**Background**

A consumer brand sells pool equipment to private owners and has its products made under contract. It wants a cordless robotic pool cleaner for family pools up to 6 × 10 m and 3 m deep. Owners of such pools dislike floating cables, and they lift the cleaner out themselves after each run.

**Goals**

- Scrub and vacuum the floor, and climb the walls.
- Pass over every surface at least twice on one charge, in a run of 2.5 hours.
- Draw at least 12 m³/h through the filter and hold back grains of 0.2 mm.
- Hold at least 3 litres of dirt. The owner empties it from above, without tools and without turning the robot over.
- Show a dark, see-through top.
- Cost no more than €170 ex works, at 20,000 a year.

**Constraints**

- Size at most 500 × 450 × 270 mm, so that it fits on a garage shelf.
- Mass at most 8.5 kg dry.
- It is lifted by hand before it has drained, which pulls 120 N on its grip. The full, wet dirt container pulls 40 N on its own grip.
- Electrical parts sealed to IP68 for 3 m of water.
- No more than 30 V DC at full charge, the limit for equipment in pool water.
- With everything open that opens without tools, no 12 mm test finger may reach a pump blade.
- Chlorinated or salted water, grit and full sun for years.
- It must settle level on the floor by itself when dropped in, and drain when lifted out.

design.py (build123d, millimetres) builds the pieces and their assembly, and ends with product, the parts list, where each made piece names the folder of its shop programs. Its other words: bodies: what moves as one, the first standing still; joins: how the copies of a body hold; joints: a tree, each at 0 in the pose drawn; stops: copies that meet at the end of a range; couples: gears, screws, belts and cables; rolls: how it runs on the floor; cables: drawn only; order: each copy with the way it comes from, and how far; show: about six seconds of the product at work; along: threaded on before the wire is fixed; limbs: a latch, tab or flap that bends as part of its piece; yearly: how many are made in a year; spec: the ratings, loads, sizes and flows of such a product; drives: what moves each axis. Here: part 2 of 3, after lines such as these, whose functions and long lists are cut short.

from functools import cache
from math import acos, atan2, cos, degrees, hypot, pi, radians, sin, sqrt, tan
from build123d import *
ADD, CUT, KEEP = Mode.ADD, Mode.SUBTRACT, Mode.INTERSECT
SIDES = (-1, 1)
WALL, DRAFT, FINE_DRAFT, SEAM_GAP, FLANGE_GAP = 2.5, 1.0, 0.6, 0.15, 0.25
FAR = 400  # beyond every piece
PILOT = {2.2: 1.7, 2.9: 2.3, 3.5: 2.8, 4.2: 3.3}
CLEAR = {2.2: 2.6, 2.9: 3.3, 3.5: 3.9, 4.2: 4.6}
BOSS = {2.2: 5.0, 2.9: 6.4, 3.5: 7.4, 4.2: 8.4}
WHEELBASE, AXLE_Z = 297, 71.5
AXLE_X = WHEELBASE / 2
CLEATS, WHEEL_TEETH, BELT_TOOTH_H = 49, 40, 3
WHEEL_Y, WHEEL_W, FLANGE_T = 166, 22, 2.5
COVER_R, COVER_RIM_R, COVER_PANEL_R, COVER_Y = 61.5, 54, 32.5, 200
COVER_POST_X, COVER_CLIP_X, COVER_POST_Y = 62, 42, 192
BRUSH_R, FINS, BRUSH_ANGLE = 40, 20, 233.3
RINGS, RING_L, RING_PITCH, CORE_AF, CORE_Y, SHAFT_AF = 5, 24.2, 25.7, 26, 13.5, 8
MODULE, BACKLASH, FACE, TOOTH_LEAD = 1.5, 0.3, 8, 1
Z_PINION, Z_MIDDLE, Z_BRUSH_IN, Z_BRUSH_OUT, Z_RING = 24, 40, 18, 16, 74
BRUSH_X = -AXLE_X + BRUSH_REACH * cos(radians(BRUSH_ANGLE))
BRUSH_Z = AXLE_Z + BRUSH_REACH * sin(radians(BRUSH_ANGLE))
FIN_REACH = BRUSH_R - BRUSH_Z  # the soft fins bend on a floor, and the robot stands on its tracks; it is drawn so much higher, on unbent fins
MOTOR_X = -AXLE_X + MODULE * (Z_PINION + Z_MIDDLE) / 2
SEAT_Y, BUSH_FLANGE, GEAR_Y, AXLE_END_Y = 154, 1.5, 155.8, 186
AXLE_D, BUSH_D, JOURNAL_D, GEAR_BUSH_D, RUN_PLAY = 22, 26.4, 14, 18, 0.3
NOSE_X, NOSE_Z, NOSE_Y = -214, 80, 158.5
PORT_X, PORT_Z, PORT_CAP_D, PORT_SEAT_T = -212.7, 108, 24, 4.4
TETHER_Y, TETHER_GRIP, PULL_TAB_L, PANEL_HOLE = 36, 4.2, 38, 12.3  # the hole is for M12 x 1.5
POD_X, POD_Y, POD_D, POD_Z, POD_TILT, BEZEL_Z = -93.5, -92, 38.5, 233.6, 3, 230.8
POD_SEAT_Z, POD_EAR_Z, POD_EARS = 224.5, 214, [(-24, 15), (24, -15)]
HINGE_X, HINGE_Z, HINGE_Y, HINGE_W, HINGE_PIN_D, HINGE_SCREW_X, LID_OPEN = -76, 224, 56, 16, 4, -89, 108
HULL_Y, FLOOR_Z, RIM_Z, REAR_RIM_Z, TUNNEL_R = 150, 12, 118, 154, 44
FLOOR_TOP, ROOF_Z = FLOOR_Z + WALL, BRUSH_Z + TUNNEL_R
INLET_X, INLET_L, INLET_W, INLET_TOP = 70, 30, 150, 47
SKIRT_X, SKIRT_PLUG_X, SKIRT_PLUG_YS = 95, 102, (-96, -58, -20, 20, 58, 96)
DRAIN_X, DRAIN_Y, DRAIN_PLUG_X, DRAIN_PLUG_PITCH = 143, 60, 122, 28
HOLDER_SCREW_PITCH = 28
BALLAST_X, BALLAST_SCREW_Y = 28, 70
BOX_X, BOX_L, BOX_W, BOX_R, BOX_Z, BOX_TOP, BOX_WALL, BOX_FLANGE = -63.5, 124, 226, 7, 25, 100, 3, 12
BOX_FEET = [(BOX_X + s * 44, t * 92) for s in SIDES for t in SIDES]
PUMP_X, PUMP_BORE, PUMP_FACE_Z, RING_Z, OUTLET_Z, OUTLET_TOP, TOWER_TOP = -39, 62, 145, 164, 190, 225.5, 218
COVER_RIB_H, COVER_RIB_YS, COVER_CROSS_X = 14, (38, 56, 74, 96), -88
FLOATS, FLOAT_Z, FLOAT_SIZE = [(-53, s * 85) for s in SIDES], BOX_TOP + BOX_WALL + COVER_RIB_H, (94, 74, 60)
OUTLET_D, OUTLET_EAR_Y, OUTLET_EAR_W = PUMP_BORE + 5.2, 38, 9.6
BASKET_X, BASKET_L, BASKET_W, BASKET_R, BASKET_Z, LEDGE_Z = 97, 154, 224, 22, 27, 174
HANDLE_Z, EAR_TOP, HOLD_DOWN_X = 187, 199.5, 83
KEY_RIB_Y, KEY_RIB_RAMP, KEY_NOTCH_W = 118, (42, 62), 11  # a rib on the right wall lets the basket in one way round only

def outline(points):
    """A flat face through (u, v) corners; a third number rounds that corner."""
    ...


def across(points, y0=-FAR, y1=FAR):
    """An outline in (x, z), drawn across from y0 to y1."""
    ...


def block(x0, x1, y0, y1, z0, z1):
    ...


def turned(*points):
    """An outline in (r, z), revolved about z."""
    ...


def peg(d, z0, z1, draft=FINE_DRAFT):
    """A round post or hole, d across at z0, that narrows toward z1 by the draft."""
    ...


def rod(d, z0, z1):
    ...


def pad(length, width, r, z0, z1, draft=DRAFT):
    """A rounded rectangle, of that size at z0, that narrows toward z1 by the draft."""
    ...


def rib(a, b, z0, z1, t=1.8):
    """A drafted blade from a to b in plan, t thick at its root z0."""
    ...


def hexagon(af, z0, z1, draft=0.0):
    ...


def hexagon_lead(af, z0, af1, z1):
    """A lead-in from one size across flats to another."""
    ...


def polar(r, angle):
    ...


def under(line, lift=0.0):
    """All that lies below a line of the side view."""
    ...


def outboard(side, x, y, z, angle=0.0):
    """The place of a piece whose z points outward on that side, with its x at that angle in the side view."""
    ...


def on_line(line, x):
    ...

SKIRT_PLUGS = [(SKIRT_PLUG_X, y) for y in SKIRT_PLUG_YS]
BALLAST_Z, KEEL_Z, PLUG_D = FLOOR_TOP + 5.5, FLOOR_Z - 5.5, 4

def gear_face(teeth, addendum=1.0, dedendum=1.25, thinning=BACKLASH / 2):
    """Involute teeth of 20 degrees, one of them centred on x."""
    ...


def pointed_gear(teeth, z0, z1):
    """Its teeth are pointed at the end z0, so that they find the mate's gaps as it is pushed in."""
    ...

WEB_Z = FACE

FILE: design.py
def make_wheel_disc():
    """Keeps wheel and bush on the boss, whose notches key it"""
    with BuildPart() as disc:
        Cylinder(BUSH_D / 2 + 3, WALL, align=(Align.CENTER, Align.CENTER, Align.MIN))
        chamfer(disc.edges().sort_by(Axis.Z)[-1], 0.6)
        with PolarLocations(0, 2):
            add(block(7.5, 10.3, -1.45, 1.45, -1.7, 0))
        Hole(CLEAR[4.2] / 2)
    return disc.part


BUSH_CATCH, BUSH_ARM_W, BUSH_NOSE, BUSH_ARM_ROOT = -7.3, 4.4, 6.8, 3


def make_gear_bush():
    """Snaps into the hull's side; lugs in its flange's notches key it. Its nose reaches under the teeth of the pinion or the brush gear,
    and carries them. z = 0 under the flange"""
    end, r = BUSH_CATCH - 1.7, GEAR_BUSH_D / 2 - 0.05
    notches = block(-FAR, FAR, -BUSH_ARM_W / 2, BUSH_ARM_W / 2, end, BUSH_FLANGE)
    with BuildPart() as bush:
        add(turned((0, end), (r - 0.6, end), (r - 0.1, end + 1), (r, 0), (r + 2.5, 0), (r + 2.5, BUSH_FLANGE), (0, BUSH_FLANGE)))
        add((notches & block(-FAR, FAR, -FAR, FAR, BUSH_CATCH, FAR)).cut(peg(2 * r - 0.2, BUSH_CATCH, BUSH_FLANGE)), mode=CUT)
        add(peg(2 * r - 0.5, BUSH_FLANGE, BUSH_NOSE))
        add(notches & turned((r - 0.6, end), (r + 0.55, BUSH_CATCH - 0.3), (r + 0.55, BUSH_CATCH), (r - 0.6, BUSH_CATCH)))
        bore = (JOURNAL_D + RUN_PLAY) / 2
        add(turned((0, end), (bore + 0.15, end), (bore, BUSH_NOSE - 0.5), (bore + 0.5, BUSH_NOSE), (0, BUSH_NOSE)), mode=CUT)
        with GridLocations(1, BUSH_ARM_W + 1, 1, 2):  # slits that free the two arms
            add(pad(2 * GEAR_BUSH_D, 1.3, 0, end, BUSH_ARM_ROOT, FINE_DRAFT), mode=CUT)
    return bush.part


MIDDLE_FACE = FACE - 1.1


def make_middle_gear():
    """Runs free on the front wheel's bush"""
    bore, rim = BUSH_D / 2 + RUN_PLAY / 2, MODULE * (Z_MIDDLE / 2 - 1.25) - 2.6
    with BuildPart() as gear:
        extrude(gear_face(Z_MIDDLE), amount=MIDDLE_FACE)
        add(peg(2 * bore + 4.8, MIDDLE_FACE, FACE - 0.3))
        for z0, z1 in ((0, 2.4), (MIDDLE_FACE, 4.9)):
            add(turned((bore + 2.4, z0), (rim, z0), (rim - 0.2, z1), (bore + 2.6, z1)), mode=CUT)
        add(turned((0, 0), (bore + 0.5, 0), (bore, 0.5), (bore - 0.08, FACE), (0, FACE)), mode=CUT)
    return gear.part


SHAFT_D, SHAFT_FLAT, MOTOR_SHAFT_END_Y, BRUSH_SHAFT_END_Y = 8, 3, 141, 165
DRIVE_FLATS, PUMP_FLAT, COUPLING_PLAY, END_PLAY = 19, 13, 0.15, 0.3  # lengths of the shafts' flats; the pinion's play on its shaft


def d_bore(z0, z1):
    """The room for a motor shaft with its flat, which looks toward +x."""
    more = (z1 - z0) * tan(radians(FINE_DRAFT))
    return peg(SHAFT_D + 0.06, z1, z0, -FINE_DRAFT).cut(across([(SHAFT_FLAT + 0.03 + more, z0), (9, z0), (9, z1), (SHAFT_FLAT + 0.03, z1)]))


PINION_WEB_Z = SEAT_Y + BUSH_NOSE + END_PLAY - GEAR_Y
PINION_WAIST_Z = MOTOR_SHAFT_END_Y - DRIVE_FLATS / 2 - GEAR_Y


def make_pinion():
    """It runs in the hull's bush, right under its teeth. Its bore widens both ways from a waist, so that it rocks on the two flats of the
    gearmotor's shaft and takes only torque from it. The screw seats on the shaft's end, and keeps it on"""
    top, r, rim = FACE - 0.2, JOURNAL_D / 2, MODULE * (Z_PINION / 2 - 1.25) - 2.4
    end, seat = (PINION_WAIST_Z + s * (DRIVE_FLATS / 2 - END_PLAY) for s in SIDES)
    bore, flats = SHAFT_D + COUPLING_PLAY, 2 * SHAFT_FLAT + COUPLING_PLAY
    with BuildPart() as pinion:
        add(pointed_gear(Z_PINION, 0, top))
        add(peg(2 * rim, 0, PINION_WEB_Z, 2), mode=CUT)
        add(turned((0, PINION_WEB_Z), (r, PINION_WEB_Z), (r - 0.4, end + 0.5), (r - 0.9, end), (0, end)))
        add([peg(bore, PINION_WAIST_Z, z, -FINE_DRAFT) & pad(flats, 2 * bore, 0, PINION_WAIST_Z, z, -FINE_DRAFT) for z in (end, seat)], mode=CUT)
        add([peg(9.4, top, seat), peg(bore + 1.4, end, end + 1.8, 45)], mode=CUT)
    return pinion.part


def make_brush_gear():
    """The inboard teeth are driven, the outboard teeth drive the wheel's ring"""
    step, end, seat, r = WHEEL_Y - GEAR_Y - 0.9, WHEEL_Y + WEB_Z - GEAR_Y - 1, BRUSH_SHAFT_END_Y - GEAR_Y, JOURNAL_D / 2
    with BuildPart() as gear:
        add(pointed_gear(Z_BRUSH_IN, 0, FACE))
        add(peg(MODULE * (Z_BRUSH_IN + 2) + 0.6, FACE, step, 3))
        add(pointed_gear(Z_BRUSH_OUT, end, step))
        add(peg(2 * r + 4.8, 0, FACE - 0.5, 1.5), mode=CUT)
        add(turned((0, FACE - 0.5), (r, FACE - 0.5), (r - 0.2, -10.6), (r - 0.7, -11.2), (0, -11.2)))
        add([hexagon(SHAFT_AF + 0.04, seat, -12, -0.55), rod(4.3, seat, end), peg(15, end, seat + WALL, 2)], mode=CUT)
    return gear.part


COVER_SKIRT, CLIP_NECK, CLIP_CATCH = -6, -15, HULL_Y - 3.35 - COVER_Y


def make_side_cover():
    """z = 0 on the flat rim."""
    t, dish, dome = 2.3, -9, -4.5
    face = [(COVER_PANEL_R * 0.5, dome, 100), (COVER_PANEL_R, dish, 4), (COVER_PANEL_R + 9, dish + 6.4, 40),
            (COVER_RIM_R, 0), (COVER_R - 0.1, 0, 1.6), (COVER_R + 0.1, COVER_SKIRT)]
    back = [(COVER_R - t + 0.2, COVER_SKIRT), (COVER_R - t, -t), (COVER_RIM_R + 0.2, -t), (COVER_PANEL_R + 10, dish + 6.5 - t, 36),
            (COVER_PANEL_R + 0.4, dish - t - 0.2, 6), (COVER_PANEL_R * 0.48, dome - t, 96)]
    half = outline([(0, dome), *face, *back, (0, dome - t)])
    post, catch = COVER_POST_Y - COVER_Y, CLIP_CATCH
    point = Rot(0, 0, 90) * across([(-8, 0), (8, 0), (8, catch + 0.4), (4.6, catch - 3.6), (-4.6, catch - 3.6), (-8, catch + 0.4)])
    with BuildPart() as cover:
        with BuildSketch(Plane.YZ):
            add(half)
            mirror(about=Plane.YZ)
        extrude(amount=AXLE_X, both=True)
        for angle in (0, 180):
            add(Rot(0, 0, angle) * Pos(AXLE_X, 0) * Solid.revolve(Plane.YZ * half, 180, -Axis.Z))
        with GridLocations(2 * COVER_POST_X, 1, 2, 1):  # sockets for the hull's posts
            add(peg(16.4, dome - t + 0.5, post - 6))
            add([peg(13.2, post - 6, post), peg(15.2, post - 6, post - 4.5, 45), peg(10, post, dome - t)], mode=CUT)
        with PolarLocations(COVER_CLIP_X, 2):  # clips; a flat blade, put down between hull and track, frees them
            add(across([(-1.1, dome - t + 0.5), (1.9, dome - t + 0.5), (1.75, CLIP_NECK), (1, catch), (2, catch),
                        (2, catch - 0.6), (0.3, catch - 3.4), (-0.6, catch - 3.4)]) & pad(20, 14.4, 0, 0, catch - 5, FINE_DRAFT) & point)
            add(across([(-11, dome - t + 0.5), (0, dome - t + 0.5), (0, catch + 14)]) & pad(30, 2.4, 0, 0, catch, FINE_DRAFT))
    return cover.part


# ---------------------------------------------------------------- brush; z runs outboard along its axis

CORE_L, PLUG_FLANGE, EYE_Y, CLIP_Y, JOURNAL_END_D = RINGS * RING_PITCH, 2, (4.5, 10.8), 3.5, 7


def make_brush_ring():
    """Of 50 Shore A, so that its fins bend under the flooded robot's small weight."""
    hub, bore = 17.5, CORE_AF + 0.2
    with BuildPart() as part:
        with BuildSketch():
            Circle(hub)
            RegularPolygon(bore / 2, 6, major_radius=False, mode=CUT)
        extrude(amount=RING_PITCH)
        add(hexagon_lead(bore + 2, 0, bore, 1.5), mode=CUT)
        with BuildSketch():
            with PolarLocations(0, FINS):
                Polygon((hub - 0.5, -0.6), (BRUSH_R, -0.4), (BRUSH_R, 0.4), (hub - 0.5, 0.6), align=None)
        extrude(amount=RING_L)
    return part.part


def make_brush_core():
    with BuildPart() as core:
        with BuildSketch():
            RegularPolygon(CORE_AF / 2, 6, major_radius=False)
            RegularPolygon(CORE_AF / 2 - 2, 6, major_radius=False, mode=CUT)
        extrude(amount=CORE_L)
    return core.part


PLUG_DEPTH, PLUG_LEAD = 12, 1.2


def make_brush_plug():
    """Pressed into an end of the core, it takes the shaft's hexagon; its slots flood the core. z = 0 on the core's end"""
    fit, grip, way, neck = CORE_AF - 4 + 0.09, 3, SHAFT_AF + 0.4, PLUG_DEPTH - PLUG_LEAD
    with BuildPart() as plug:
        add([rod(34, -PLUG_FLANGE, 0), hexagon(fit, 0, grip), hexagon_lead(fit, grip, fit - 1.2, PLUG_DEPTH)])
        add(hexagon(CORE_AF - 8.2, PLUG_DEPTH, 0, FINE_DRAFT), mode=CUT)
        add(hexagon(SHAFT_AF + 4.4, 0, PLUG_DEPTH, FINE_DRAFT))
        add([hexagon_lead(way + 2 * PLUG_LEAD, -PLUG_FLANGE, way, PLUG_LEAD - PLUG_FLANGE), hexagon_lead(way, PLUG_LEAD - PLUG_FLANGE, way - 0.2, neck),
             hexagon_lead(way - 0.2, neck, way + 2 * PLUG_LEAD - 0.2, PLUG_DEPTH)], mode=CUT)
        with PolarLocations(7.5, 6, 30):
            add(pad(2.2, 5.4, 1, -PLUG_FLANGE, 0, 0), mode=CUT)
    return plug.part


SHAFT_START_Y, SHAFT_SHOULDER_Y, CLIP_GROOVE, TAP_DEPTH, TAP_DRILL_DEPTH = 1, EYE_Y[1] + 0.3, (5, 0.9), 10, 13  # DIN 6799 size 5
SHAFT_TAPER = 30  # the hexagon's corners start on a cone, which turns the roller into line


def make_brush_shaft():
    """Hexagon bar; z = 0 on the robot's centre plane"""
    r = JOURNAL_END_D / 2
    with BuildPart() as shaft:
        add(hexagon(SHAFT_AF, SHAFT_SHOULDER_Y, BRUSH_SHAFT_END_Y))
        add(peg(JOURNAL_END_D, SHAFT_SHOULDER_Y, BRUSH_SHAFT_END_Y, -SHAFT_TAPER), mode=KEEP)
        add(turned((0, SHAFT_START_Y), (r - 0.5, SHAFT_START_Y), (r, SHAFT_START_Y + 0.5), (r, CLIP_Y - 0.1),
                   (CLIP_GROOVE[0] / 2, CLIP_Y - 0.1), (CLIP_GROOVE[0] / 2, CLIP_Y - 0.1 + CLIP_GROOVE[1]),
                   (r, CLIP_Y - 0.1 + CLIP_GROOVE[1]), (r, SHAFT_SHOULDER_Y), (0, SHAFT_SHOULDER_Y)))
        end = BRUSH_SHAFT_END_Y
        add(turned((0, end), (2, end), (2, end - TAP_DEPTH), (1.65, end - TAP_DEPTH), (1.65, end - TAP_DRILL_DEPTH), (0, end - TAP_DRILL_DEPTH - 1)), mode=CUT)
    return shaft.part


def make_brush_holder():
    """Carries the inner ends of both brush shafts; the origin is on their axis"""
    with BuildPart() as holder:
        add(pad(HOLDER_SCREW_PITCH + 10, 17, 3, TUNNEL_R, TUNNEL_R - 3))
        for side in SIDES:
            leg = across([(-9.5, TUNNEL_R - 2), (-6.8, -6.8, 6.3), (6.8, -6.8, 6.3), (9.5, TUNNEL_R - 2)])
            add(leg & Pos(0, side * (EYE_Y[0] + 1.5)) * pad(40, 3.9, 0, TUNNEL_R - 2, -8, 0.55))
            add(outboard(side, 0, 0, 0) * peg(12, EYE_Y[0] + 1, EYE_Y[1]))
        add([Plane.XZ * rod(JOURNAL_END_D + 0.2, -20, 20), *[outboard(s, 0, EYE_Y[1], 0) * peg(JOURNAL_END_D + 2.2, 0, -1.5, 45) for s in SIDES]], mode=CUT)
        with GridLocations(HOLDER_SCREW_PITCH, 1, 2, 1):
            add(rod(CLEAR[3.5], TUNNEL_R - 3, TUNNEL_R), mode=CUT)
    return holder.part


# ---------------------------------------------------------------- dry box

BOX_FLOOR, GROOVE, SCREW_LINE = BOX_Z + BOX_WALL, (2.2, 5.6, 2.2), 10.3  # groove: from, to and deep; all measured from the inner wall
ROOM_L, ROOM_W, ROOM_R = BOX_L - 2 * BOX_WALL, BOX_W - 2 * BOX_WALL, BOX_R - BOX_WALL
COVER_TOP = BOX_TOP + BOX_WALL
CORNER = (ROOM_R + SCREW_LINE) * sqrt(0.5) - ROOM_R
FLANGE_SCREWS = ([(BOX_X + s * (ROOM_L / 2 + SCREW_LINE), y) for s in SIDES for y in (-58, 0, 58)] + [(BOX_X, s * (ROOM_W / 2 + SCREW_LINE)) for s in SIDES]
                 + [(BOX_X + s * (ROOM_L / 2 + CORNER), t * (ROOM_W / 2 + CORNER)) for s in SIDES for t in SIDES])
MOTOR_D, MOTOR_L, MOTOR_FACE_Y, MOTOR_PAD_Y = 36, 84, 105.5, BOX_W / 2 + 0.2
PUMP_D, PUMP_L, PUMP_SHAFT_END, DOME_TOP = 57, 55, 180, PUMP_FACE_Z + 4.2
MOTOR_FACE, PUMP_FACE, MOTOR_PILOT_D, PUMP_PILOT_D, PILOT_H = (28, 3), (38, 4), 22, 25, 2  # catalogue faces: four M3 on a circle of 28, four M4 on one of 38
SHAFT_WAY, FACE_TAP = 12.2, 8
SEAL_D, SEAL_L = 16, 7  # ISO 6194 lip seal 8 x 16 x 7
PACK_X, CELL_D, CELL_L, BUTTON_H, CELL_PITCH, HOLDER_D, STRIP_T = -43.5, 18.4, 65, 1.2, 20, 22.4, 0.3
PACK_Z = BOX_FLOOR + (HOLDER_D + CELL_PITCH) / 2
CLAMP_Z, CLAMP_FOOT_Z = 2 * PACK_Z - BOX_FLOOR + 2, 40
CLAMP_SCREWS = [(PACK_X, s * 72) for s in SIDES]
BOARD_T, BOARD_HOLE = 1.6, 3.2
MAIN_SIZE, MAIN_HOLES, MAIN_Z = (62, 130), [(s * 26, t * 48) for s in SIDES for t in SIDES], CLAMP_Z + 8.3
GUARD_SIZE, GUARD_HOLES, GUARD_X, GUARD_Z = (38, 120), [(s * 14, t * 55) for s in SIDES for t in SIDES], -101, BOX_FLOOR + 9
RING_FEET, RING_FOOT_Z, OUTLET_EARS = [(s * 22, t * 38) for s in SIDES for t in SIDES], FLOAT_Z + 1, [(0, s * OUTLET_EAR_Y) for s in SIDES]
# Sockets, in their board's own x and y
MAIN_PLUGS = {"battery": (-25, 16), "left motor": (-21.5, -32), "right motor": (-21.5, 32), "pump": (10, -42), "key": (-21, -58.5), "charger": (-21, 55.5)}
GUARD_PLUGS = {"pack": (0, -16), "taps": (-2, -5), "load": (0, 15), "thermistor": (-4, 4)}  # all in the gap between the gearmotors
CONNECTORS, RELIEF_VALVE = {"Key": (-109, -16), "Charge": (-109, 16)}, (-110, 85)


def box_plan(more, z0, z1, draft=FINE_DRAFT):
    """The box's inner outline, so much wider."""
    return Pos(BOX_X, 0) * pad(ROOM_L + 2 * more, ROOM_W + 2 * more, ROOM_R + more, z0, z1, draft)


def face_screws(face):
    return [Pos(*polar(face[0] / 2, 45 + 90 * k)) for k in range(4)]


def seal_seat(wall, face):
    """Bore of the lip seal, the shaft's way and the motor's screw holes; z = 0 under the seal."""
    r = SEAL_D / 2
    return [turned((0, -wall), (SHAFT_WAY / 2, -wall), (SHAFT_WAY / 2, 0), (r - 0.04, 0), (r + 0.03, SEAL_L), (r + 0.5, SEAL_L + 0.6), (0, SEAL_L + 0.6)),
            *[p * rod(face[1] + 0.2, -wall, 1) for p in face_screws(face)]]


def make_motor_box():
    pads = [outboard(s, MOTOR_X, MOTOR_PAD_Y, AXLE_Z) for s in SIDES]
    bosses = ([(Pos(*p), 3.5, CLAMP_FOOT_Z) for p in CLAMP_SCREWS] + [(Pos(GUARD_X + x, y), 2.9, GUARD_Z) for x, y in GUARD_HOLES])
    pack_end, pack_side = CELL_L / 2 + 2.7, (5 * CELL_PITCH + HOLDER_D) / 2 + 1.2
    with BuildPart() as box:
        add([box_plan(BOX_WALL, BOX_TOP, BOX_Z), box_plan(BOX_WALL + BOX_FLANGE, BOX_TOP, BOX_TOP - 4.2, 2)])
        add([Pos(*p) * peg(BOSS[3.5], BOX_TOP - 1, BOX_TOP - 13) for p in FLANGE_SCREWS] + [Pos(*p) * peg(BOSS[4.2] + 0.2, BOX_Z + 1, FLOOR_TOP) for p in BOX_FEET]
            + [p * peg(MOTOR_D + 2, -2, 0, 2).fuse(peg(SEAL_D + 5.4, 0, SEAL_L + 0.6)) for p in pads])
        # Ribs under the floor, against 3 m of water
        add([rib((BOX_X - 56, y), (BOX_X + 56, y), BOX_Z + 1, BOX_Z - 8, 2.2) for y in (-75, -45, -15, 15, 45, 75)])
        add([box_plan(0, BOX_TOP, BOX_FLOOR), box_plan(GROOVE[1], BOX_TOP, BOX_TOP - GROOVE[2],
                                                       1).cut(box_plan(GROOVE[0], BOX_TOP, BOX_TOP - GROOVE[2], -1))], mode=CUT)
        # Bosses, and ribs that locate the battery
        add([p * peg(BOSS[size] + 0.2, BOX_FLOOR - 1, z) for p, size, z in bosses]
            + [rib((PACK_X - 32, s * pack_side), (PACK_X + 32, s * pack_side), BOX_FLOOR - 1, BOX_FLOOR + 13, 2) for s in SIDES]
            + [rib((PACK_X + s * pack_end, -54), (PACK_X + s * pack_end, 54), BOX_FLOOR - 1, BOX_FLOOR + 4) for s in SIDES])
        add([p * rod(PILOT[size], z - 3.2 * size, z) for p, size, z in bosses] + [Pos(*p) * rod(PILOT[3.5], BOX_TOP - 11.4, BOX_TOP) for p in FLANGE_SCREWS]
            + [Pos(*p) * rod(PILOT[4.2], FLOOR_TOP, FLOOR_TOP + 11.2) for p in BOX_FEET] + [p * hole for p in pads for hole in seal_seat(4.5, MOTOR_FACE)], mode=CUT)
    return box.part


def make_box_cover():
    top, rim = DOME_TOP, BOX_WALL + BOX_FLANGE
    with BuildPart() as cover:
        add([box_plan(rim, BOX_TOP, COVER_TOP, 2), box_plan(-0.3, BOX_TOP, BOX_TOP - 2.5, 5).cut(box_plan(-2.3, BOX_TOP, BOX_TOP - 2.5, -2))])
        # A rib over the gasket spreads the screws' force between them; others bear the water
        add(box_plan(GROOVE[1] - 0.5, COVER_TOP - 1, FLOAT_Z).cut(box_plan(GROOVE[0] + 0.5, COVER_TOP - 1, FLOAT_Z, -FINE_DRAFT)))
        ribs = [((BOX_X - 63, s * y), (BOX_X + 63, s * y)) for y in COVER_RIB_YS for s in SIDES]
        ribs += [((x, -COVER_RIB_YS[reach]), (x, COVER_RIB_YS[reach])) for x, reach in ((COVER_CROSS_X, 0), (PUMP_X, 2))]  # the first ties the middle rib to them, the second the dome
        add([rib(a, b, COVER_TOP - 1, FLOAT_Z, 2.4) for a, b in ribs])
        dome = PUMP_X - PUMP_D / 2 - 3.7  # the middle rib sweeps up into the dome
        sweep_up = across([(-FAR, BOX_TOP), (-FAR, FLOAT_Z), (dome, FLOAT_Z, 16), (dome, FLOAT_Z + 18), (PUMP_X, FLOAT_Z + 18), (PUMP_X, BOX_TOP)])
        add(rib((BOX_X - 63, 0), (PUMP_X, 0), COVER_TOP - 1, FLOAT_Z + 20, 2.4) & sweep_up)
        add([Pos(PUMP_X + x, y) * peg(BOSS[3.5] + 0.2, COVER_TOP - 1, RING_FOOT_Z) for x, y in RING_FEET])
        with Locations(*FLOATS):  # a cross for each float
            with PolarLocations(0, 2, 0, 180):
                add(rib((-8, 0), (8, 0), COVER_TOP - 1, FLOAT_Z + 32, 2.4))
        with Locations((PUMP_X, 0)):  # dome of the pump motor
            add(turned((0, BOX_TOP + 1), (PUMP_D / 2 + 4.6, BOX_TOP + 1), (PUMP_D / 2 + 3.8, top, 4), (0, top)))
            add(peg(SEAL_D + 5.4, top, top + SEAL_L + 0.6))
            add([peg(PUMP_D + 3.2, BOX_TOP, PUMP_FACE_Z, DRAFT), rod(PUMP_PILOT_D + 0.1, PUMP_FACE_Z, PUMP_FACE_Z + PILOT_H + 0.2)], mode=CUT)
        add([Pos(PUMP_X, 0, top) * hole for hole in seal_seat(top - PUMP_FACE_Z, PUMP_FACE)] + [Pos(*p) * rod(CLEAR[3.5], BOX_TOP, COVER_TOP) for p in FLANGE_SCREWS]
            + [Pos(*p) * rod(PANEL_HOLE, BOX_TOP, COVER_TOP) for p in [*CONNECTORS.values(), RELIEF_VALVE]]
            + [Pos(PUMP_X + x, y) * peg(PILOT[3.5] + 0.1, RING_FOOT_Z, COVER_TOP + 0.2) for x, y in RING_FEET], mode=CUT)
    return cover.part


def make_box_gasket():
    """A ring 2.2 wide and 2.8 high, which the cover squeezes by a fifth."""
    middle, low = (GROOVE[0] + GROOVE[1]) / 2, BOX_TOP - GROOVE[2]
    with BuildPart() as gasket:
        with BuildSketch(Plane((BOX_X, 0, low))):
            for more, mode in ((middle + 1.1, ADD), (middle - 1.1, CUT)):
                RectangleRounded(ROOM_L + 2 * more, ROOM_W + 2 * more, ROOM_R + more, mode=mode)
        extrude(amount=2.8)
    return gasket.part

def make_motor_mount():
    """Centres the gearmotor on its seal, and takes up the draft of the box's wall; z = 0 on the motor's face, x points up."""
    slope = tan(radians(FINE_DRAFT))
    thick = ROOM_W / 2 - (BOX_TOP - AXLE_Z) * slope - MOTOR_FACE_Y
    with BuildPart() as mount:
        add([peg(MOTOR_D, 0, 6) & under(((0, thick), (1, thick + slope))), rod(SHAFT_WAY - 0.1, thick - 1, thick + 2)])
        add([rod(MOTOR_PILOT_D + 0.1, 0, PILOT_H + 0.2), peg(SHAFT_D + 1, thick + 2, 0)], mode=CUT)
        add([p * peg(MOTOR_FACE[1] + 0.35, 6, 0) for p in face_screws(MOTOR_FACE)], mode=CUT)
    return mount.part


def make_cell_holder():
    """One end of the pack; z = 0 on the cells' ends, x across the six groups."""
    with BuildPart() as holder:
        with GridLocations(CELL_PITCH, CELL_PITCH, 6, 2):
            add(peg(HOLDER_D, -1.5, 8, DRAFT))
        with GridLocations(CELL_PITCH, CELL_PITCH, 6, 2):
            add(peg(CELL_D + 0.1, 0, 8, -DRAFT), mode=CUT)
        # Every other pair shows its plus end: a seat bears the cans' shoulders, and insulates them from the strip
        with Locations((CELL_PITCH / 2, 0)):
            with GridLocations(2 * CELL_PITCH, CELL_PITCH, 3, 2):
                add(rod(CELL_D + 1, 0, BUTTON_H - 0.05).cut(rod(8, 0, BUTTON_H)))
        add(block(-FAR, FAR, -16, 16, -2, 0), mode=CUT)
    return holder.part


STRIP_L, END_STRIP_W, STRIP_R, STRIP_HOLE = 30, 10, 2, 3


def strip(width):
    """Spot-welded onto the cells; its lead is soldered into the hole."""
    with BuildPart() as part:
        with BuildSketch():
            RectangleRounded(width, STRIP_L, STRIP_R)
            Circle(STRIP_HOLE / 2, mode=CUT)
        extrude(amount=STRIP_T)
    return part.part


def make_bridge_strip():
    return strip(STRIP_L)


def make_end_strip():
    return strip(END_STRIP_W)


def blank(length, width, r, t):
    with BuildPart() as part:
        with BuildSketch():
            RectangleRounded(length, width, r)
        extrude(amount=t)
    return part.part


PAD_SIZE = (64, 112, 3, 3)


def make_battery_pad():
    return blank(*PAD_SIZE)


def make_battery_clamp():
    """Holds the pack down through its pad, and carries the main board; x = 0 over the pack."""
    top = CLAMP_Z + 2.2
    with BuildPart() as clamp:
        add(pad(CELL_L + 1, 164, 6, top, CLAMP_Z))
        add([rib((x, -62), (x, 62), top - 1, top + 3.5, 2) for x in (-12, 12)])
        with Locations(*MAIN_HOLES):
            add(peg(BOSS[2.9] + 0.1, top - 1, MAIN_Z))
            add(rod(PILOT[2.9], CLAMP_Z, MAIN_Z), mode=CUT)
        with Locations(*[(0, y) for _, y in CLAMP_SCREWS]):
            add(peg(12.4, CLAMP_FOOT_Z, top - 1, -FINE_DRAFT))
            add([peg(8.2, CLAMP_FOOT_Z + WALL, top, -FINE_DRAFT), rod(CLEAR[3.5], CLAMP_FOOT_Z, CLAMP_FOOT_Z + WALL)], mode=CUT)
    return clamp.part


def board(size, holes):
    with BuildPart() as part:
        with BuildSketch():
            Rectangle(*size)
            with Locations(*holes):
                Circle(BOARD_HOLE / 2, mode=CUT)
        extrude(amount=BOARD_T)
    return part.part


def make_main_board():
    return board(MAIN_SIZE, MAIN_HOLES)


def make_protection_board():
    return board(GUARD_SIZE, GUARD_HOLES)


def make_float():
    """Rigid closed-cell foam, pushed onto a cross on the box's cover and kept down by a rib of the hood.
    With both, the flooded robot weighs 0.2 kg; the air that stays below the vents lifts 0.1 kg at most."""
    with BuildPart() as part:
        add(pad(*FLOAT_SIZE[:2], 8, 0, FLOAT_SIZE[2], 1.5))
        fillet(part.edges().group_by(Axis.Z)[-1], 3)
        add(peg(13.6, 0, 36, FINE_DRAFT), mode=CUT)
    return part.part


BALLAST_SIZE, BALLAST_HOLE = (42, 200, 4, 3), 3.7


def make_ballast():
    """Trims the flooded robot level."""
    with BuildPart() as plate:
        add(blank(*BALLAST_SIZE))
        with GridLocations(1, 2 * BALLAST_SCREW_Y, 1, 2):
            Hole(BALLAST_HOLE / 2)
    return plate.part


# ---------------------------------------------------------------- pump; built about its own axis

BLADES, BLADE_PITCH, BLADE_SPAN, BLADE_T, HUB_D, HUB_Z = 3, 66, 76, 2.4, 22, (168, 186)  # at 2,300 rpm: 15 m3/h and a jet of 8 N, for 30 W
INTAKE_BARS, INTAKE_BAR_R, INTAKE_BAR_T = 24, (32.5, 39), 3.2


def blade(low, high, inner=HUB_D / 2 - 1.5):
    """A left-hand screw surface, filled from low to high above it; low = None fills it down past the hub. Turned anticlockwise, seen from above, it lifts the water."""
    sections = []
    for k in range(5):
        angle = BLADE_SPAN * k / 4
        z = HUB_Z[0] + 2 + BLADE_PITCH * angle / 360
        bottom = HUB_Z[0] - 2 if low is None else z + low
        sections.append(Wire.make_polygon([(*polar(r, -angle), h) for r,
                                           h in ((inner, bottom), (PUMP_BORE / 2 - 1, bottom), (PUMP_BORE / 2 - 1, z + high), (inner, z + high))]))
    return Solid.make_loft(sections)


def make_impeller():
    low, top = HUB_Z
    with BuildPart() as impeller:
        add(peg(HUB_D, low, top))
        with PolarLocations(0, BLADES):  # under each blade the hub is drafted the other way
            add(blade(-BLADE_T / 2, BLADE_T / 2))
            add(blade(None, 0) & peg(HUB_D + 0.2, low, top, -FINE_DRAFT))
        add(turned((6.2, low), (HUB_D / 2 - 2, low), (HUB_D / 2 - 2.3, PUMP_SHAFT_END), (6.4, PUMP_SHAFT_END)), mode=CUT)
        add([d_bore(low, PUMP_SHAFT_END), rod(4.3, PUMP_SHAFT_END, top), peg(HUB_D - 5, top, PUMP_SHAFT_END + WALL, 2)], mode=CUT)
    return impeller.part


def make_guide_ring():
    r = PUMP_BORE / 2
    with BuildPart() as guide:
        add(peg(PUMP_BORE + 6, OUTLET_Z, RING_Z))
        add([rib((0.72 * x, 0.72 * y), (0.95 * x, 0.95 * y), OUTLET_Z, RING_Z + 2, 2.4) for x, y in RING_FEET + OUTLET_EARS])
        # Bars all round the intake keep fingers from the impeller when the basket is out
        with PolarLocations(0, INTAKE_BARS):
            add(rib((INTAKE_BAR_R[0], 0), (INTAKE_BAR_R[1], 0), OUTLET_Z, DOME_TOP, INTAKE_BAR_T))
        with Locations(*RING_FEET):  # hollow legs
            add(peg(12.2, RING_FOOT_Z, OUTLET_Z, -FINE_DRAFT))
            add([peg(8.2, RING_FOOT_Z + WALL, OUTLET_Z, -FINE_DRAFT), rod(CLEAR[3.5], RING_FOOT_Z, RING_FOOT_Z + WALL)], mode=CUT)
        with Locations(*OUTLET_EARS):
            add(peg(BOSS[2.9] + 0.2, OUTLET_Z, OUTLET_Z - 10))
            add(rod(PILOT[2.9], OUTLET_Z - 8.4, OUTLET_Z), mode=CUT)
        add(turned((0, RING_Z), (r + 1.6, RING_Z), (r + 0.4, RING_Z + 1.4), (r, RING_Z + 3), (r + 0.24, OUTLET_Z), (0, OUTLET_Z)), mode=CUT)
    return guide.part


def make_outlet():
    """Vanes that take the swirl out of the jet, under a grille that keeps fingers from the impeller. It comes out upward when the lid is open."""
    with BuildPart() as outlet:
        add([peg(OUTLET_D, OUTLET_Z, OUTLET_TOP), pad(OUTLET_EAR_W, 2 * OUTLET_EAR_Y + OUTLET_EAR_W,
                                                      OUTLET_EAR_W / 2 - 0.1, OUTLET_Z, TOWER_TOP - 0.2, FINE_DRAFT)])
        with Locations(*OUTLET_EARS):
            add([peg(6, OUTLET_Z + 2.2, TOWER_TOP, -FINE_DRAFT), rod(CLEAR[2.9], OUTLET_Z, OUTLET_Z + 2.2)], mode=CUT)
        add(peg(PUMP_BORE + 0.5, OUTLET_Z, OUTLET_TOP), mode=CUT)
        with PolarLocations(0, 8):
            add(rib((6, 0), (PUMP_BORE / 2 + 1, 0), OUTLET_TOP, OUTLET_Z + 8, 1.9))
        for r, depth in ((7, 28), (15, 6), (23, 6)):
            add(turned((r - 1, OUTLET_TOP), (r + 1, OUTLET_TOP), (r + 0.65, OUTLET_TOP - depth), (r - 0.65, OUTLET_TOP - depth)))
        add(rod(13, OUTLET_TOP - 2, OUTLET_TOP))
    return outlet.part


# ---------------------------------------------------------------- key and charging port

KEY_BOARD_D, KEY_BOARD_Z, KEY_HOLES, KEY_HOLE_D, KEY_H = 36, POD_EAR_Z + 5, [(s * 13, 0) for s in SIDES], 2.4, 4.3
CUP_TOP, CUP_CABLE, LAMP_Y = POD_SEAT_Z - 1.6, (0, 10), -11
WINDOW_L, WINDOW_W, WINDOW_SKIN, WINDOW_LAP, KEY_T, STEM_D, KEY_GAP = 14, 3, 1, 1.5, 2, 5, 0.5
KEY_SEAM_X, KEY_SEAM = 12, (1.4, 0.5)  # a shallow groove across the cap: width and depth
KEY_TOP = ((0, POD_Z), (1, POD_Z - tan(radians(POD_TILT))))


def make_key_window():
    """Clear silicone over the lamps. It lies in the cap's mould and cures into one closed skin with it"""
    with BuildPart() as window:
        add(Pos(0, LAMP_Y) * pad(WINDOW_L + 2 * WINDOW_LAP, WINDOW_W + 2 * WINDOW_LAP, 2.7, POD_Z - 3, POD_Z + 1, 0) & under(KEY_TOP))
        add(under(KEY_TOP, -WINDOW_SKIN), mode=CUT)
    return window.part


def make_key_cap():
    """The dark key on the deck, moulded over its window.
    Its flange, squeezed by a fifth, seals the cup, and its stem presses the switch."""
    r, window = POD_D / 2, make_key_window()
    with BuildPart() as cap:
        add(turned((0, CUP_TOP - 0.2), (r + 2.3, CUP_TOP - 0.2), (r + 2.3, POD_SEAT_Z + 0.2), (r, POD_SEAT_Z + 0.2), (r, POD_Z + 3), (0, POD_Z + 3)))
        add(under(KEY_TOP), mode=KEEP)
        fillet(cap.faces().sort_by(Axis.Z)[-1].edges(), 2.2)
        add(rod(POD_D - 3.6, CUP_TOP - 1, POD_Z + 3) & under(KEY_TOP, -KEY_T), mode=CUT)
        add([peg(STEM_D, POD_Z - 1, KEY_BOARD_Z + BOARD_T + KEY_H + KEY_GAP, 2), block(r - 1, r + 1.3, -1.5, 1.5, POD_SEAT_Z, POD_SEAT_Z + 2)])
        add([window, Pos(0, LAMP_Y) * pad(WINDOW_L - 0.3, WINDOW_W - 0.3, 1, POD_Z - 4, POD_Z + 1, 0)], mode=CUT)  # the slot grips the plate's bar
        x, z = on_line(KEY_TOP, KEY_SEAM_X)
        add(across([(x - KEY_SEAM[0], z + KEY_SEAM[1]), (x, z - KEY_SEAM[1]), (x + KEY_SEAM[0], z + KEY_SEAM[1])]), mode=CUT)
    return cap.part


def make_key_plate():
    """Stands on the key's board and bears the water, so that only the cap's middle can move: 3 m press it with 1.8 N, and the switch takes 4.
    Its bar leads the lamps' light up to the cap's window"""
    foot, d = KEY_BOARD_Z + BOARD_T, POD_D - 3.8
    with BuildPart() as plate:
        add(peg(d, foot, POD_Z) & under(KEY_TOP, -KEY_T))
        add([peg(d - 3.4, foot, POD_Z) & under(KEY_TOP, -2 * KEY_T), peg(12, POD_Z, foot)], mode=CUT)
        with Locations((0, LAMP_Y)):
            add([pad(WINDOW_L, WINDOW_W, 1.2, POD_Z - 3, z) & under(KEY_TOP, -WINDOW_SKIN) for z in (POD_Z + 1, foot + 2)])
    return plate.part


def make_key_cup():
    """Holds the key's board dry"""
    # The cable is potted into the spout, which seals and relieves it; the resin is not drawn
    floor, reach = POD_EAR_Z - 2.2, hypot(*POD_EARS[0])
    ears = Rot(0, 0, degrees(atan2(POD_EARS[1][1], POD_EARS[1][0])))
    with BuildPart() as cup:
        add([ears * pad(2 * reach + 9, 11.6, 4, floor, POD_EAR_Z, 0), peg(POD_D + 5.6, floor, CUP_TOP), Pos(*CUP_CABLE) * peg(8.6, floor, floor - 7)])
        gusset = across([(-reach - 1.5, floor + 1), (reach + 1.5, floor + 1), (reach + 1.5, POD_EAR_Z + 1),
                         (reach - 5, CUP_TOP - 0.8), (5 - reach, CUP_TOP - 0.8), (-reach - 1.5, POD_EAR_Z + 1)])
        add([ears * (rib((-40, s * 4.6), (40, s * 4.6), floor + 1, CUP_TOP, 1.9) & gusset) for s in SIDES])
        add([peg(POD_D + 1, CUP_TOP, POD_EAR_Z), Pos(*CUP_CABLE) * peg(4.8, floor - 7, POD_EAR_Z)] + [Pos(*p) * rod(CLEAR[2.9], floor, POD_EAR_Z) for p in POD_EARS], mode=CUT)
        add([rib((0, s * 16), (0, s * 20.5), POD_EAR_Z - 1, KEY_BOARD_Z) for s in SIDES])  # under the board's rim
        with Locations(*KEY_HOLES):
            add(peg(BOSS[2.2], POD_EAR_Z - 1, KEY_BOARD_Z))
            add(rod(PILOT[2.2], KEY_BOARD_Z - 5.6, KEY_BOARD_Z), mode=CUT)
    return cup.part


def make_key_board():
    with BuildPart() as part:
        with BuildSketch():
            Circle(KEY_BOARD_D / 2)
            with Locations(*KEY_HOLES):
                Circle(KEY_HOLE_D / 2, mode=CUT)
        extrude(amount=BOARD_T)
    return part.part


PULL_TAB = ((-PORT_CAP_D / 2 - 0.5, 0.1), (NOSE_Z - PORT_Z, 1.4))  # its back lies along the nose


def make_port_cap():
    """Plugs the charging socket; z = 0 on the nose, x points up."""
    r = PORT_CAP_D / 2
    (x0, z0), (x1, z1) = PULL_TAB
    with BuildPart() as cap:
        with BuildSketch(Plane.XZ):
            Polygon((0, 2.4), (r - 1.4, 2.4), (r, 0.6), (r, 0), (8.7, 0), (8.7, 1), (4.2, 1), (4.2, -3.4), (3.7, -4), (2.8, -4), (2.8, 1), (0, 1), align=None)
        revolve(axis=Axis.Z)
        # Between the tracks, a tab with a bead hangs below the nose, where finger and thumb can pinch it
        tab = across([(2 - r, z0), (x0, z0), (x1, z1), (4 - PULL_TAB_L, z1), (2.5 - PULL_TAB_L, z1 - 1.5), (-PULL_TAB_L, z1 - 1.5),
                      (-PULL_TAB_L, z1 + 1.4), (x1, z1 + 1.4), (x0, z0 + 1.4), (2 - r, z0 + 1.4)])
        add(tab & pad(2 * PULL_TAB_L, 12, 4, -1, 4, 0))
        # A tether keeps it on the robot
        add([block(-2, 2, r - 2, TETHER_Y, 0, 1.4), Pos(0, TETHER_Y) * rod(8, 0, 1.4), Pos(0, TETHER_Y) * Rot(180, 0, 0) * rubber_plug(TETHER_GRIP)])
    return cap.part


# ---------------------------------------------------------------- filter basket and rubber flaps

BASKET_T, BASKET_DRAFT, RIM_TOP, CHIMNEY_TOP = 2, 1.5, LEDGE_Z + 2.4, 78
FUNNEL_W, FUNNEL_H, CHIMNEY_PLAY = 6, 12, 0.3
MESH_Z, MESH_H, MESH_T, MESH_WIDTHS, MESH_LAP, MULLION = 102, 126, 0.5, (174, 104), 5, 8
FLAP_PLUG_X, FLAP_PLUG_YS, FLAP_HINGE_X, FLAP_T = -11.5, (-60, -20, 20, 60), -6, 1.5  # from the inlet's middle
EAR_Y, HANDLE_PIN_D, HANDLE_HUB_D, HANDLE_REACH, HANDLE_LIP, HANDLE_WEB = BASKET_W / 2 + 1.2, 8, 18, 80.7, 2.8, 3
HANDLE_Y, HANDLE_RIB_XS, HANDLE_EYE_D = EAR_Y + 0.6 + HANDLE_WEB + HANDLE_LIP, (62.5, 68, 73.5), 9.5


def basket_plan(less, z0, z1):
    """The tapered outline, so much narrower, from z0 down to z1; x = 0 in the basket's middle."""
    less += (LEDGE_Z - z0) * tan(radians(BASKET_DRAFT))
    return pad(BASKET_L - 2 * less, BASKET_W - 2 * less, BASKET_R - less, z0, z1, BASKET_DRAFT)


def basket_wall(k):
    """The middle of the inner face of wall k (rear, right, front, left), with z pointing into the basket and y up."""
    reach = (BASKET_L, BASKET_W)[k % 2] / 2 - BASKET_T - (LEDGE_Z - MESH_Z) * tan(radians(BASKET_DRAFT))
    return Rot(0, 0, 90 * k) * Plane((reach, 0, MESH_Z), x_dir=(0, -1, 0), z_dir=(-1, 0, tan(radians(BASKET_DRAFT)))).location


def chimney(t):
    """The room over the chassis' chimney, t wider. Its funnel leads the basket's foot home from 7 aside."""
    neck = BASKET_Z + FUNNEL_H
    more = 2.4 - (neck - FLOOR_TOP + 1) * tan(radians(DRAFT)) + CHIMNEY_PLAY + t

    def plan(wider, z0, z1, draft):
        return pad(INLET_L + 2 * wider, INLET_W + 2 * wider, 6 + wider, z0, z1, draft)
    funnel = plan(more + FUNNEL_W, BASKET_Z, neck, degrees(atan2(FUNNEL_W, FUNNEL_H)))
    return Pos(INLET_X - BASKET_X, 0) * funnel.fuse(plan(more, neck, CHIMNEY_TOP - BASKET_T + t, DRAFT))


def make_basket():
    inlet, y0 = INLET_X - BASKET_X, BASKET_W / 2
    windows = []
    for k in range(4):
        columns, width, tall = (4, 2)[k % 2], MESH_WIDTHS[k % 2] - 2 * MESH_LAP + MULLION, MESH_H - 2 * MESH_LAP + MULLION
        windows += [basket_wall(k) * p * pad(width / columns - MULLION, tall / 2 - MULLION, 3, -3, 1,
                                             2) for p in GridLocations(width / columns, tall / 2, columns, 2).local_locations]
    with BuildPart() as basket:
        add([basket_plan(0, RIM_TOP, BASKET_Z), pad(BASKET_L + 8, BASKET_W + 8, BASKET_R + 4, LEDGE_Z, RIM_TOP)])
        # The rib that keys it, and a tongue of the rim that covers the rib's notch in the ledge
        blade = across([(y0 - 5, KEY_RIB_RAMP[0]), (KEY_RIB_Y, KEY_RIB_RAMP[1]), (KEY_RIB_Y, LEDGE_Z), (y0 - 5, LEDGE_Z)])
        add([Rot(0, 0, 90) * blade & Plane.XZ * pad(2.2, 2 * FAR, 0, 5 - y0, -KEY_RIB_Y - 1), Pos(0, y0 + 3) * pad(KEY_NOTCH_W + 7, 10, 2, LEDGE_Z, RIM_TOP)])
        for side in SIDES:
            # The ear for the handle with its stop, and a finger tab
            ear = [(-24, RIM_TOP - 1), (-20, EAR_TOP, 2), (-9.4, EAR_TOP, 1), (-9, HANDLE_Z + 7), (6, HANDLE_Z + 7, 5), (12, RIM_TOP - 1)]
            tab = [(-57, RIM_TOP - 1), (-55, 199, 2), (-33, 199, 2), (-31, RIM_TOP - 1)]
            add([across(shape, side * (y0 - 3), side * EAR_Y) for shape in (ear, tab)])
            add(outboard(side, -14.75, EAR_Y - 0.2, 195.3) * pad(10.8, 8.4, 1.5, 0, 3.4).cut(pad(7.6, 5.2, 0.6, 3.4, 0.2)))
        add([basket_plan(BASKET_T, 205, BASKET_Z + BASKET_T), Plane.XZ * Pos(0, HANDLE_Z) * rod(HANDLE_PIN_D + 0.1, -FAR, FAR)], mode=CUT)
        add(windows, mode=CUT)
        # The chimney over the floor's inlet, with a shelf for the flap
        add(chimney(BASKET_T))
        add([chimney(0), Pos(inlet + 5, 0) * pad(21.6, INLET_W - 4, 4, CHIMNEY_TOP - 3, CHIMNEY_TOP + 1)], mode=CUT)
        add([Pos(inlet + FLAP_PLUG_X, y) * rod(PLUG_D, CHIMNEY_TOP - 3, CHIMNEY_TOP) for y in FLAP_PLUG_YS], mode=CUT)
    return basket.part


def make_long_mesh():
    """Polypropylene cloth of 180 micron, welded to the basket; drawn as a closed sheet"""
    return blank(MESH_WIDTHS[0], MESH_H, 3, MESH_T)


def make_short_mesh():
    return blank(MESH_WIDTHS[1], MESH_H, 3, MESH_T)


def handle_plan(less, z0, z1, draft=FINE_DRAFT):
    return pad(2 * (HANDLE_REACH - less), 2 * (HANDLE_Y - less), max(BASKET_R + 5.5 - less, 6), z0, z1, draft)


def handle_side(t):
    """The handle's side view about its pivot, t under its top."""
    rest, r = RIM_TOP - HANDLE_Z, HANDLE_HUB_D / 2
    return across([(-r, r - 0.25 - t, r - 0.4), (HANDLE_REACH + 5, r + 2.2 - t), (HANDLE_REACH + 5, rest - t),
                   (HANDLE_REACH - 20, rest - t), (HANDLE_REACH - 28, -r - t), (-r, -r - t, r - 0.4)])


def make_basket_handle():
    """A web under a flange, drawn folded; the origin is on its pivot."""
    rest, r, inner = RIM_TOP - HANDLE_Z, HANDLE_HUB_D / 2, HANDLE_LIP + HANDLE_WEB
    hub = Plane.XZ * rod(HANDLE_HUB_D, -FAR, FAR)
    with BuildPart() as handle:
        add(handle_plan(0, 12, rest) & handle_side(0))
        outside = block(3, FAR, -FAR, FAR, rest - 1, 12).cut(handle_plan(HANDLE_LIP, 12, rest - 1), hub,
                                                             *[rib((x, -FAR), (x, FAR), 12, rest - 1, 2) for x in HANDLE_RIB_XS])
        add([room & handle_side(2.2) for room in (outside, handle_plan(inner, rest, 14))], mode=CUT)
        add([handle_plan(inner, rest, 14) & block(-20, 14, -FAR, FAR, -20, 20),
             pad(2 * (HANDLE_REACH - 21), 2 * (HANDLE_Y - inner - 5), 14, 14, rest)], mode=CUT)
        # The grip is a ribbed channel
        add([rib((HANDLE_REACH - 19.5, -FAR), (HANDLE_REACH - 19.5, FAR), r + 1, -8.5, 2.6) & handle_plan(inner - 1, 12, rest)]
            + [rib((HANDLE_REACH - 19.5, y), (HANDLE_REACH - inner + 1, y), r + 1, -7) for y in range(-84, 85, 28)])
        add([Plane.XZ * rod(HANDLE_EYE_D, -FAR, FAR), *[outboard(s, 0, HANDLE_Y - HANDLE_LIP, 0) * peg(HANDLE_PIN_D + 4.6, 0, 4, -2) for s in SIDES]], mode=CUT)
    return handle.part


PIN_GRIP = HANDLE_Y - HANDLE_LIP - (BASKET_W / 2 - BASKET_T) + 0.3


def make_handle_pin():
    """A split pin that snaps through the handle into the basket's ear; x = 0 under its head."""
    r, end, journal = HANDLE_PIN_D / 2, PIN_GRIP + 2.6, (HANDLE_EYE_D - 0.3) / 2
    with BuildPart() as pin:
        add(Plane.YZ * turned((0, -1.6), (r + 2, -1.6), (r + 2, 0), (journal, 0), (journal, HANDLE_WEB + 0.8),
                              (r, HANDLE_WEB + 0.8), (r, end - 0.8), (r - 0.6, end), (0, end)))
        add(Plane.YZ * turned((0, PIN_GRIP), (r + 0.5, PIN_GRIP), (r + 0.5, PIN_GRIP + 0.4),
                              (r - 0.3, end - 0.6), (0, end - 0.6)) & block(0, end, -FAR, FAR, -2, 2))
        with BuildSketch():
            with Locations((end, 0)):
                SlotOverall(2 * (end - 0.4), 3.4)
        extrude(amount=r + 1, both=True, mode=CUT)
    return pin.part


def rubber_plug(grip):
    """A rubber plug that is pulled through a wall of that thickness."""
    r = PLUG_D / 2
    return turned((0, 0), (r, 0), (r, grip), (r + 0.6, grip), (r + 0.6, grip + 0.5), (1, grip + 3.5), (0, grip + 3.5))


def flap(x0, x1, width, plugs, grip):
    """A rubber sheet under z = 0, with pull-through plugs that stand up at x = 0"""
    with BuildPart() as part:
        with BuildSketch():
            with Locations(((x0 + x1) / 2, 0)):
                RectangleRounded(x1 - x0, width, 5)
        extrude(amount=-FLAP_T)
        with Locations(*[(0, y) for y in plugs]):
            add(rubber_plug(grip))
    return part.part


def make_inlet_flap():
    with BuildPart() as valve:
        add(Pos(INLET_X + FLAP_PLUG_X, 0, CHIMNEY_TOP) * Rot(180, 0, 0) * flap(-6.5, 30, INLET_W + 6, FLAP_PLUG_YS, BASKET_T))
    return valve.part


def make_drain_flap():
    return flap(-6, DRAIN_X - DRAIN_PLUG_X + 15, 76, [k * DRAIN_PLUG_PITCH for k in (-1, 0, 1)], WALL)


def make_skirt():
    """A slit rubber lip behind the inlet, swept forward at its ends; z = 0 under the floor."""
    bend, tip, sweep, depth = 100, 142, 16, FLOOR_Z - 2.7

    def band(a, b):
        return outline([(SKIRT_X - sweep + a, -tip), (SKIRT_X + a, -bend), (SKIRT_X + a, bend), (SKIRT_X - sweep + a, tip),
                        (SKIRT_X - sweep + b, tip), (SKIRT_X + b, bend), (SKIRT_X + b, -bend), (SKIRT_X - sweep + b, -tip)])
    with BuildPart() as skirt:
        extrude(band(-1, 0.8), amount=depth, dir=(0, 0, -1))
        with Locations(*[(SKIRT_X, y, -depth) for y in (-121, -75, -25, 25, 75, 121)]):
            Box(40, 1.4, 10, mode=CUT)
        extrude(band(-1, 12), amount=2, dir=(0, 0, -1))
        with Locations(*SKIRT_PLUGS):
            add(rubber_plug(WALL))
    return skirt.part


# ---------------------------------------------------------------- bought parts

def pan_screw(d, length, head, tall, point):
    with BuildPart() as screw:
        with BuildSketch(Plane.XZ):
            Polygon((0, -length), (point[0] / 2, -length), (d / 2, point[1] - length), (d / 2, 0),
                    (head / 2, 0), (head / 2, 0.55 * tall), (0.32 * head, tall), (0, tall), align=None)
        revolve(axis=Axis.Z)
        with Locations((0, 0, tall)):
            Box(d, 0.22 * d, tall, mode=CUT)
            Box(0.22 * d, d, tall, mode=CUT)
    return screw.part


def tapping_screw(d, length):
    return pan_screw(d, length, 1.9 * d, 0.83 * d, (0.2 * d, 0.8 * d))


def make_gearmotor():
    """Gearbox, motor and Hall encoder; z = 0 on its face."""
    r = MOTOR_D / 2
    with BuildPart() as motor:
        add(turned((0, -MOTOR_L), (r - 3, -MOTOR_L), (r - 3, -MOTOR_L + 8), (r - 1.2, -MOTOR_L + 8), (r - 1.2, -34), (r, -34), (r, 0), (0, 0)))
        add(rod(MOTOR_PILOT_D, 0, PILOT_H))
        add([p * rod(MOTOR_FACE[1], -FACE_TAP, 0) for p in face_screws(MOTOR_FACE)] + [rod(SHAFT_D + 0.06, -14, 5)], mode=CUT)
    return motor.part


SHAFT_TAP = 12


def motor_shaft(length, flats, flat_length):
    """With one flat or two, and a tapped end."""
    with BuildPart() as shaft:
        add(turned((0, -14), (SHAFT_D / 2, -14), (SHAFT_D / 2, length - 0.6), (SHAFT_D / 2 - 0.6, length), (0, length)))
        with PolarLocations(0, flats):
            add(block(SHAFT_FLAT, 9, -9, 9, length - flat_length, length), mode=CUT)
        add(rod(4, length - SHAFT_TAP, length), mode=CUT)
    return shaft.part


def make_pump_motor():
    r = PUMP_D / 2
    with BuildPart() as motor:
        add(turned((0, -PUMP_L), (r, -PUMP_L, 2), (r, -PUMP_L + 10), (r - 0.6, -PUMP_L + 10), (r - 0.6, -10), (r, -10), (r, 0, 1), (0, 0)))
        add(rod(PUMP_PILOT_D, 0, PILOT_H))
        add([p * rod(PUMP_FACE[1], -FACE_TAP, 0) for p in face_screws(PUMP_FACE)] + [rod(SHAFT_D + 0.06, -14, 5)], mode=CUT)
    return motor.part


def make_shaft_seal():
    r, lip = SEAL_D / 2 + 0.1, SHAFT_D / 2 - 0.1
    with BuildPart() as seal:
        with BuildSketch(Plane.XZ):
            Polygon((lip + 0.6, 0), (r, 0), (r, SEAL_L), (r - 1.3, SEAL_L), (r - 1.3, 1.5), (lip + 1.7, 1.5),
                    (lip + 1.7, 5.8), (lip + 0.7, 5.8), (lip, 4.6), (lip + 0.6, 3), align=None)
        revolve(axis=Axis.Z)
    return seal.part


def make_cell():
    r, shoulder = CELL_D / 2, CELL_L - BUTTON_H
    with BuildPart() as cell:
        with BuildSketch(Plane.XZ):
            Polygon((0, 0), (r - 0.4, 0), (r, 0.5), (r, shoulder - 0.5), (r - 0.4, shoulder), (3.3, shoulder), (3.3, CELL_L), (0, CELL_L), align=None)
        revolve(axis=Axis.Z)
    return cell.part


def make_thermistor():
    return blank(4, 12, 0.5, 0.6)


WASHER_T, CONNECTOR_NECK, CONNECTOR_TIP, CONNECTOR_BACK, PLUG_L, SOCKET_BACK = 1.2, 9, 16, -10, 30, 28


def make_box_connector():
    """IEC 61076-2-104 (M8), mounted from inside the box. Its back is potted, and the lead leaves it sideways; z = 0 on its flange."""
    with BuildPart() as connector:
        add([turned((0, CONNECTOR_BACK), (5.5, CONNECTOR_BACK), (5.5, 0), (6, 0), (6, CONNECTOR_NECK), (4, CONNECTOR_NECK), (4, CONNECTOR_TIP), (0, CONNECTOR_TIP)),
             hexagon(15, -3, 0)])
        add(rod(5.6, CONNECTOR_NECK, CONNECTOR_TIP), mode=CUT)
    return connector.part


def make_cable_plug():
    """Moulded onto its cable; z = 0 on the connector's tip, where it seals."""
    with BuildPart() as plug:
        with BuildSketch(Plane.XZ):
            Polygon((0, -6.5), (2.7, -6.5), (2.7, 0), (4, 0), (4, -6), (4.8, -6), (4.8, 5), (4.3, 5), (4.3, PLUG_L - 16), (3, PLUG_L - 6), (0, PLUG_L - 6), align=None)
        revolve(axis=Axis.Z)
    return plug.part


def make_relief_valve():
    """Water presses it shut; gas from the cells lifts it. z = 0 under its head."""
    with BuildPart() as valve:
        add([rod(12, -9, 0), hexagon(15, 0, 3), turned((0, 3), (7, 3), (7, 8, 1.5), (0, 8))])
        add(rod(8, -9, 2), mode=CUT)
    return valve.part


def make_sealing_washer():
    """The nut squeezes it to 1."""
    with BuildPart() as washer:
        Cylinder(7.5, WASHER_T, align=(Align.CENTER, Align.CENTER, Align.MIN))
        Hole(6)
    return washer.part


def make_lock_nut():
    with BuildPart() as nut:
        add(hexagon(17, 0, 4))
        Hole(6)
    return nut.part


def make_charge_socket():
    """It stands in the flooded nose, so its back is moulded over, onto its lead. The lead's plug passes the hole and the nut."""
    with BuildPart() as socket:
        add(turned((0, -SOCKET_BACK), (3, -SOCKET_BACK), (4.8, -20), (4.8, -12), (6, -12), (6, 0), (8.5, 0), (8.5, 1), (4, 1), (4, -8), (0, -8)))
        with GridLocations(3, 1, 2, 1):
            add(rod(1.5, -8, -2))
    return socket.part


def make_hinge_pin():
    with BuildPart() as pin:
        Cylinder(HINGE_PIN_D / 2, HINGE_W, align=(Align.CENTER, Align.CENTER, Align.MIN))
        chamfer(pin.edges().filter_by(GeomType.CIRCLE), 0.4)
    return pin.part


def make_shaft_clip():
    with BuildPart() as clip:
        with BuildSketch():
            Circle(5.5)
            Circle(CLIP_GROOVE[0] / 2, mode=CUT)
            Polygon((0, -2.05), (3, -2.05), (6, -3.5), (6, 3.5), (3, 2.05), (0, 2.05), align=None, mode=CUT)
        extrude(amount=0.7)
    return clip.part


# ---------------------------------------------------------------- places

def meshing(angle, teeth, mate, toward):
    """The angle of a gear of mate teeth that meshes with one at that angle, and lies from it in the direction toward."""
    return toward + 180 + 180 / mate - (angle - toward) * teeth / mate


WHEEL_ANGLE = 2 * 360 / WHEEL_TEETH
FIN_ANGLE = BRUSH_ANGLE + (WHEEL_ANGLE - BRUSH_ANGLE) * Z_RING / Z_BRUSH_OUT + 360 / Z_BRUSH_OUT
MIDDLE_ANGLE = meshing(FIN_ANGLE, Z_BRUSH_IN, Z_MIDDLE, BRUSH_ANGLE - 180)
PINION_ANGLE = meshing(MIDDLE_ANGLE, Z_MIDDLE, Z_PINION, 0)
AXLES = [(s, x) for s in SIDES for x in (-AXLE_X, AXLE_X)]
HERE, UPSIDE_DOWN, THERMISTOR_Y = Pos(0, 0, FIN_REACH), Rot(180, 0, 0), -10
CELL_SPOTS = [(k, (k - 2.5) * CELL_PITCH, PACK_Z + s * CELL_PITCH / 2) for k in range(6) for s in SIDES]


def on_brush(side, y):
    return outboard(side, BRUSH_X, y, BRUSH_Z, FIN_ANGLE)


def on_motor(side, y, angle=90):
    return outboard(side, MOTOR_X, y, AXLE_Z, angle)


def on_pack(end, y, z=PACK_Z, inward=False):
    """On the front (-1) or rear (1) ends of the cells, with x across the robot."""
    return Plane((PACK_X + end * CELL_L / 2, y, z), x_dir=(0, 1, 0), z_dir=(-end if inward else end, 0, 0)).location
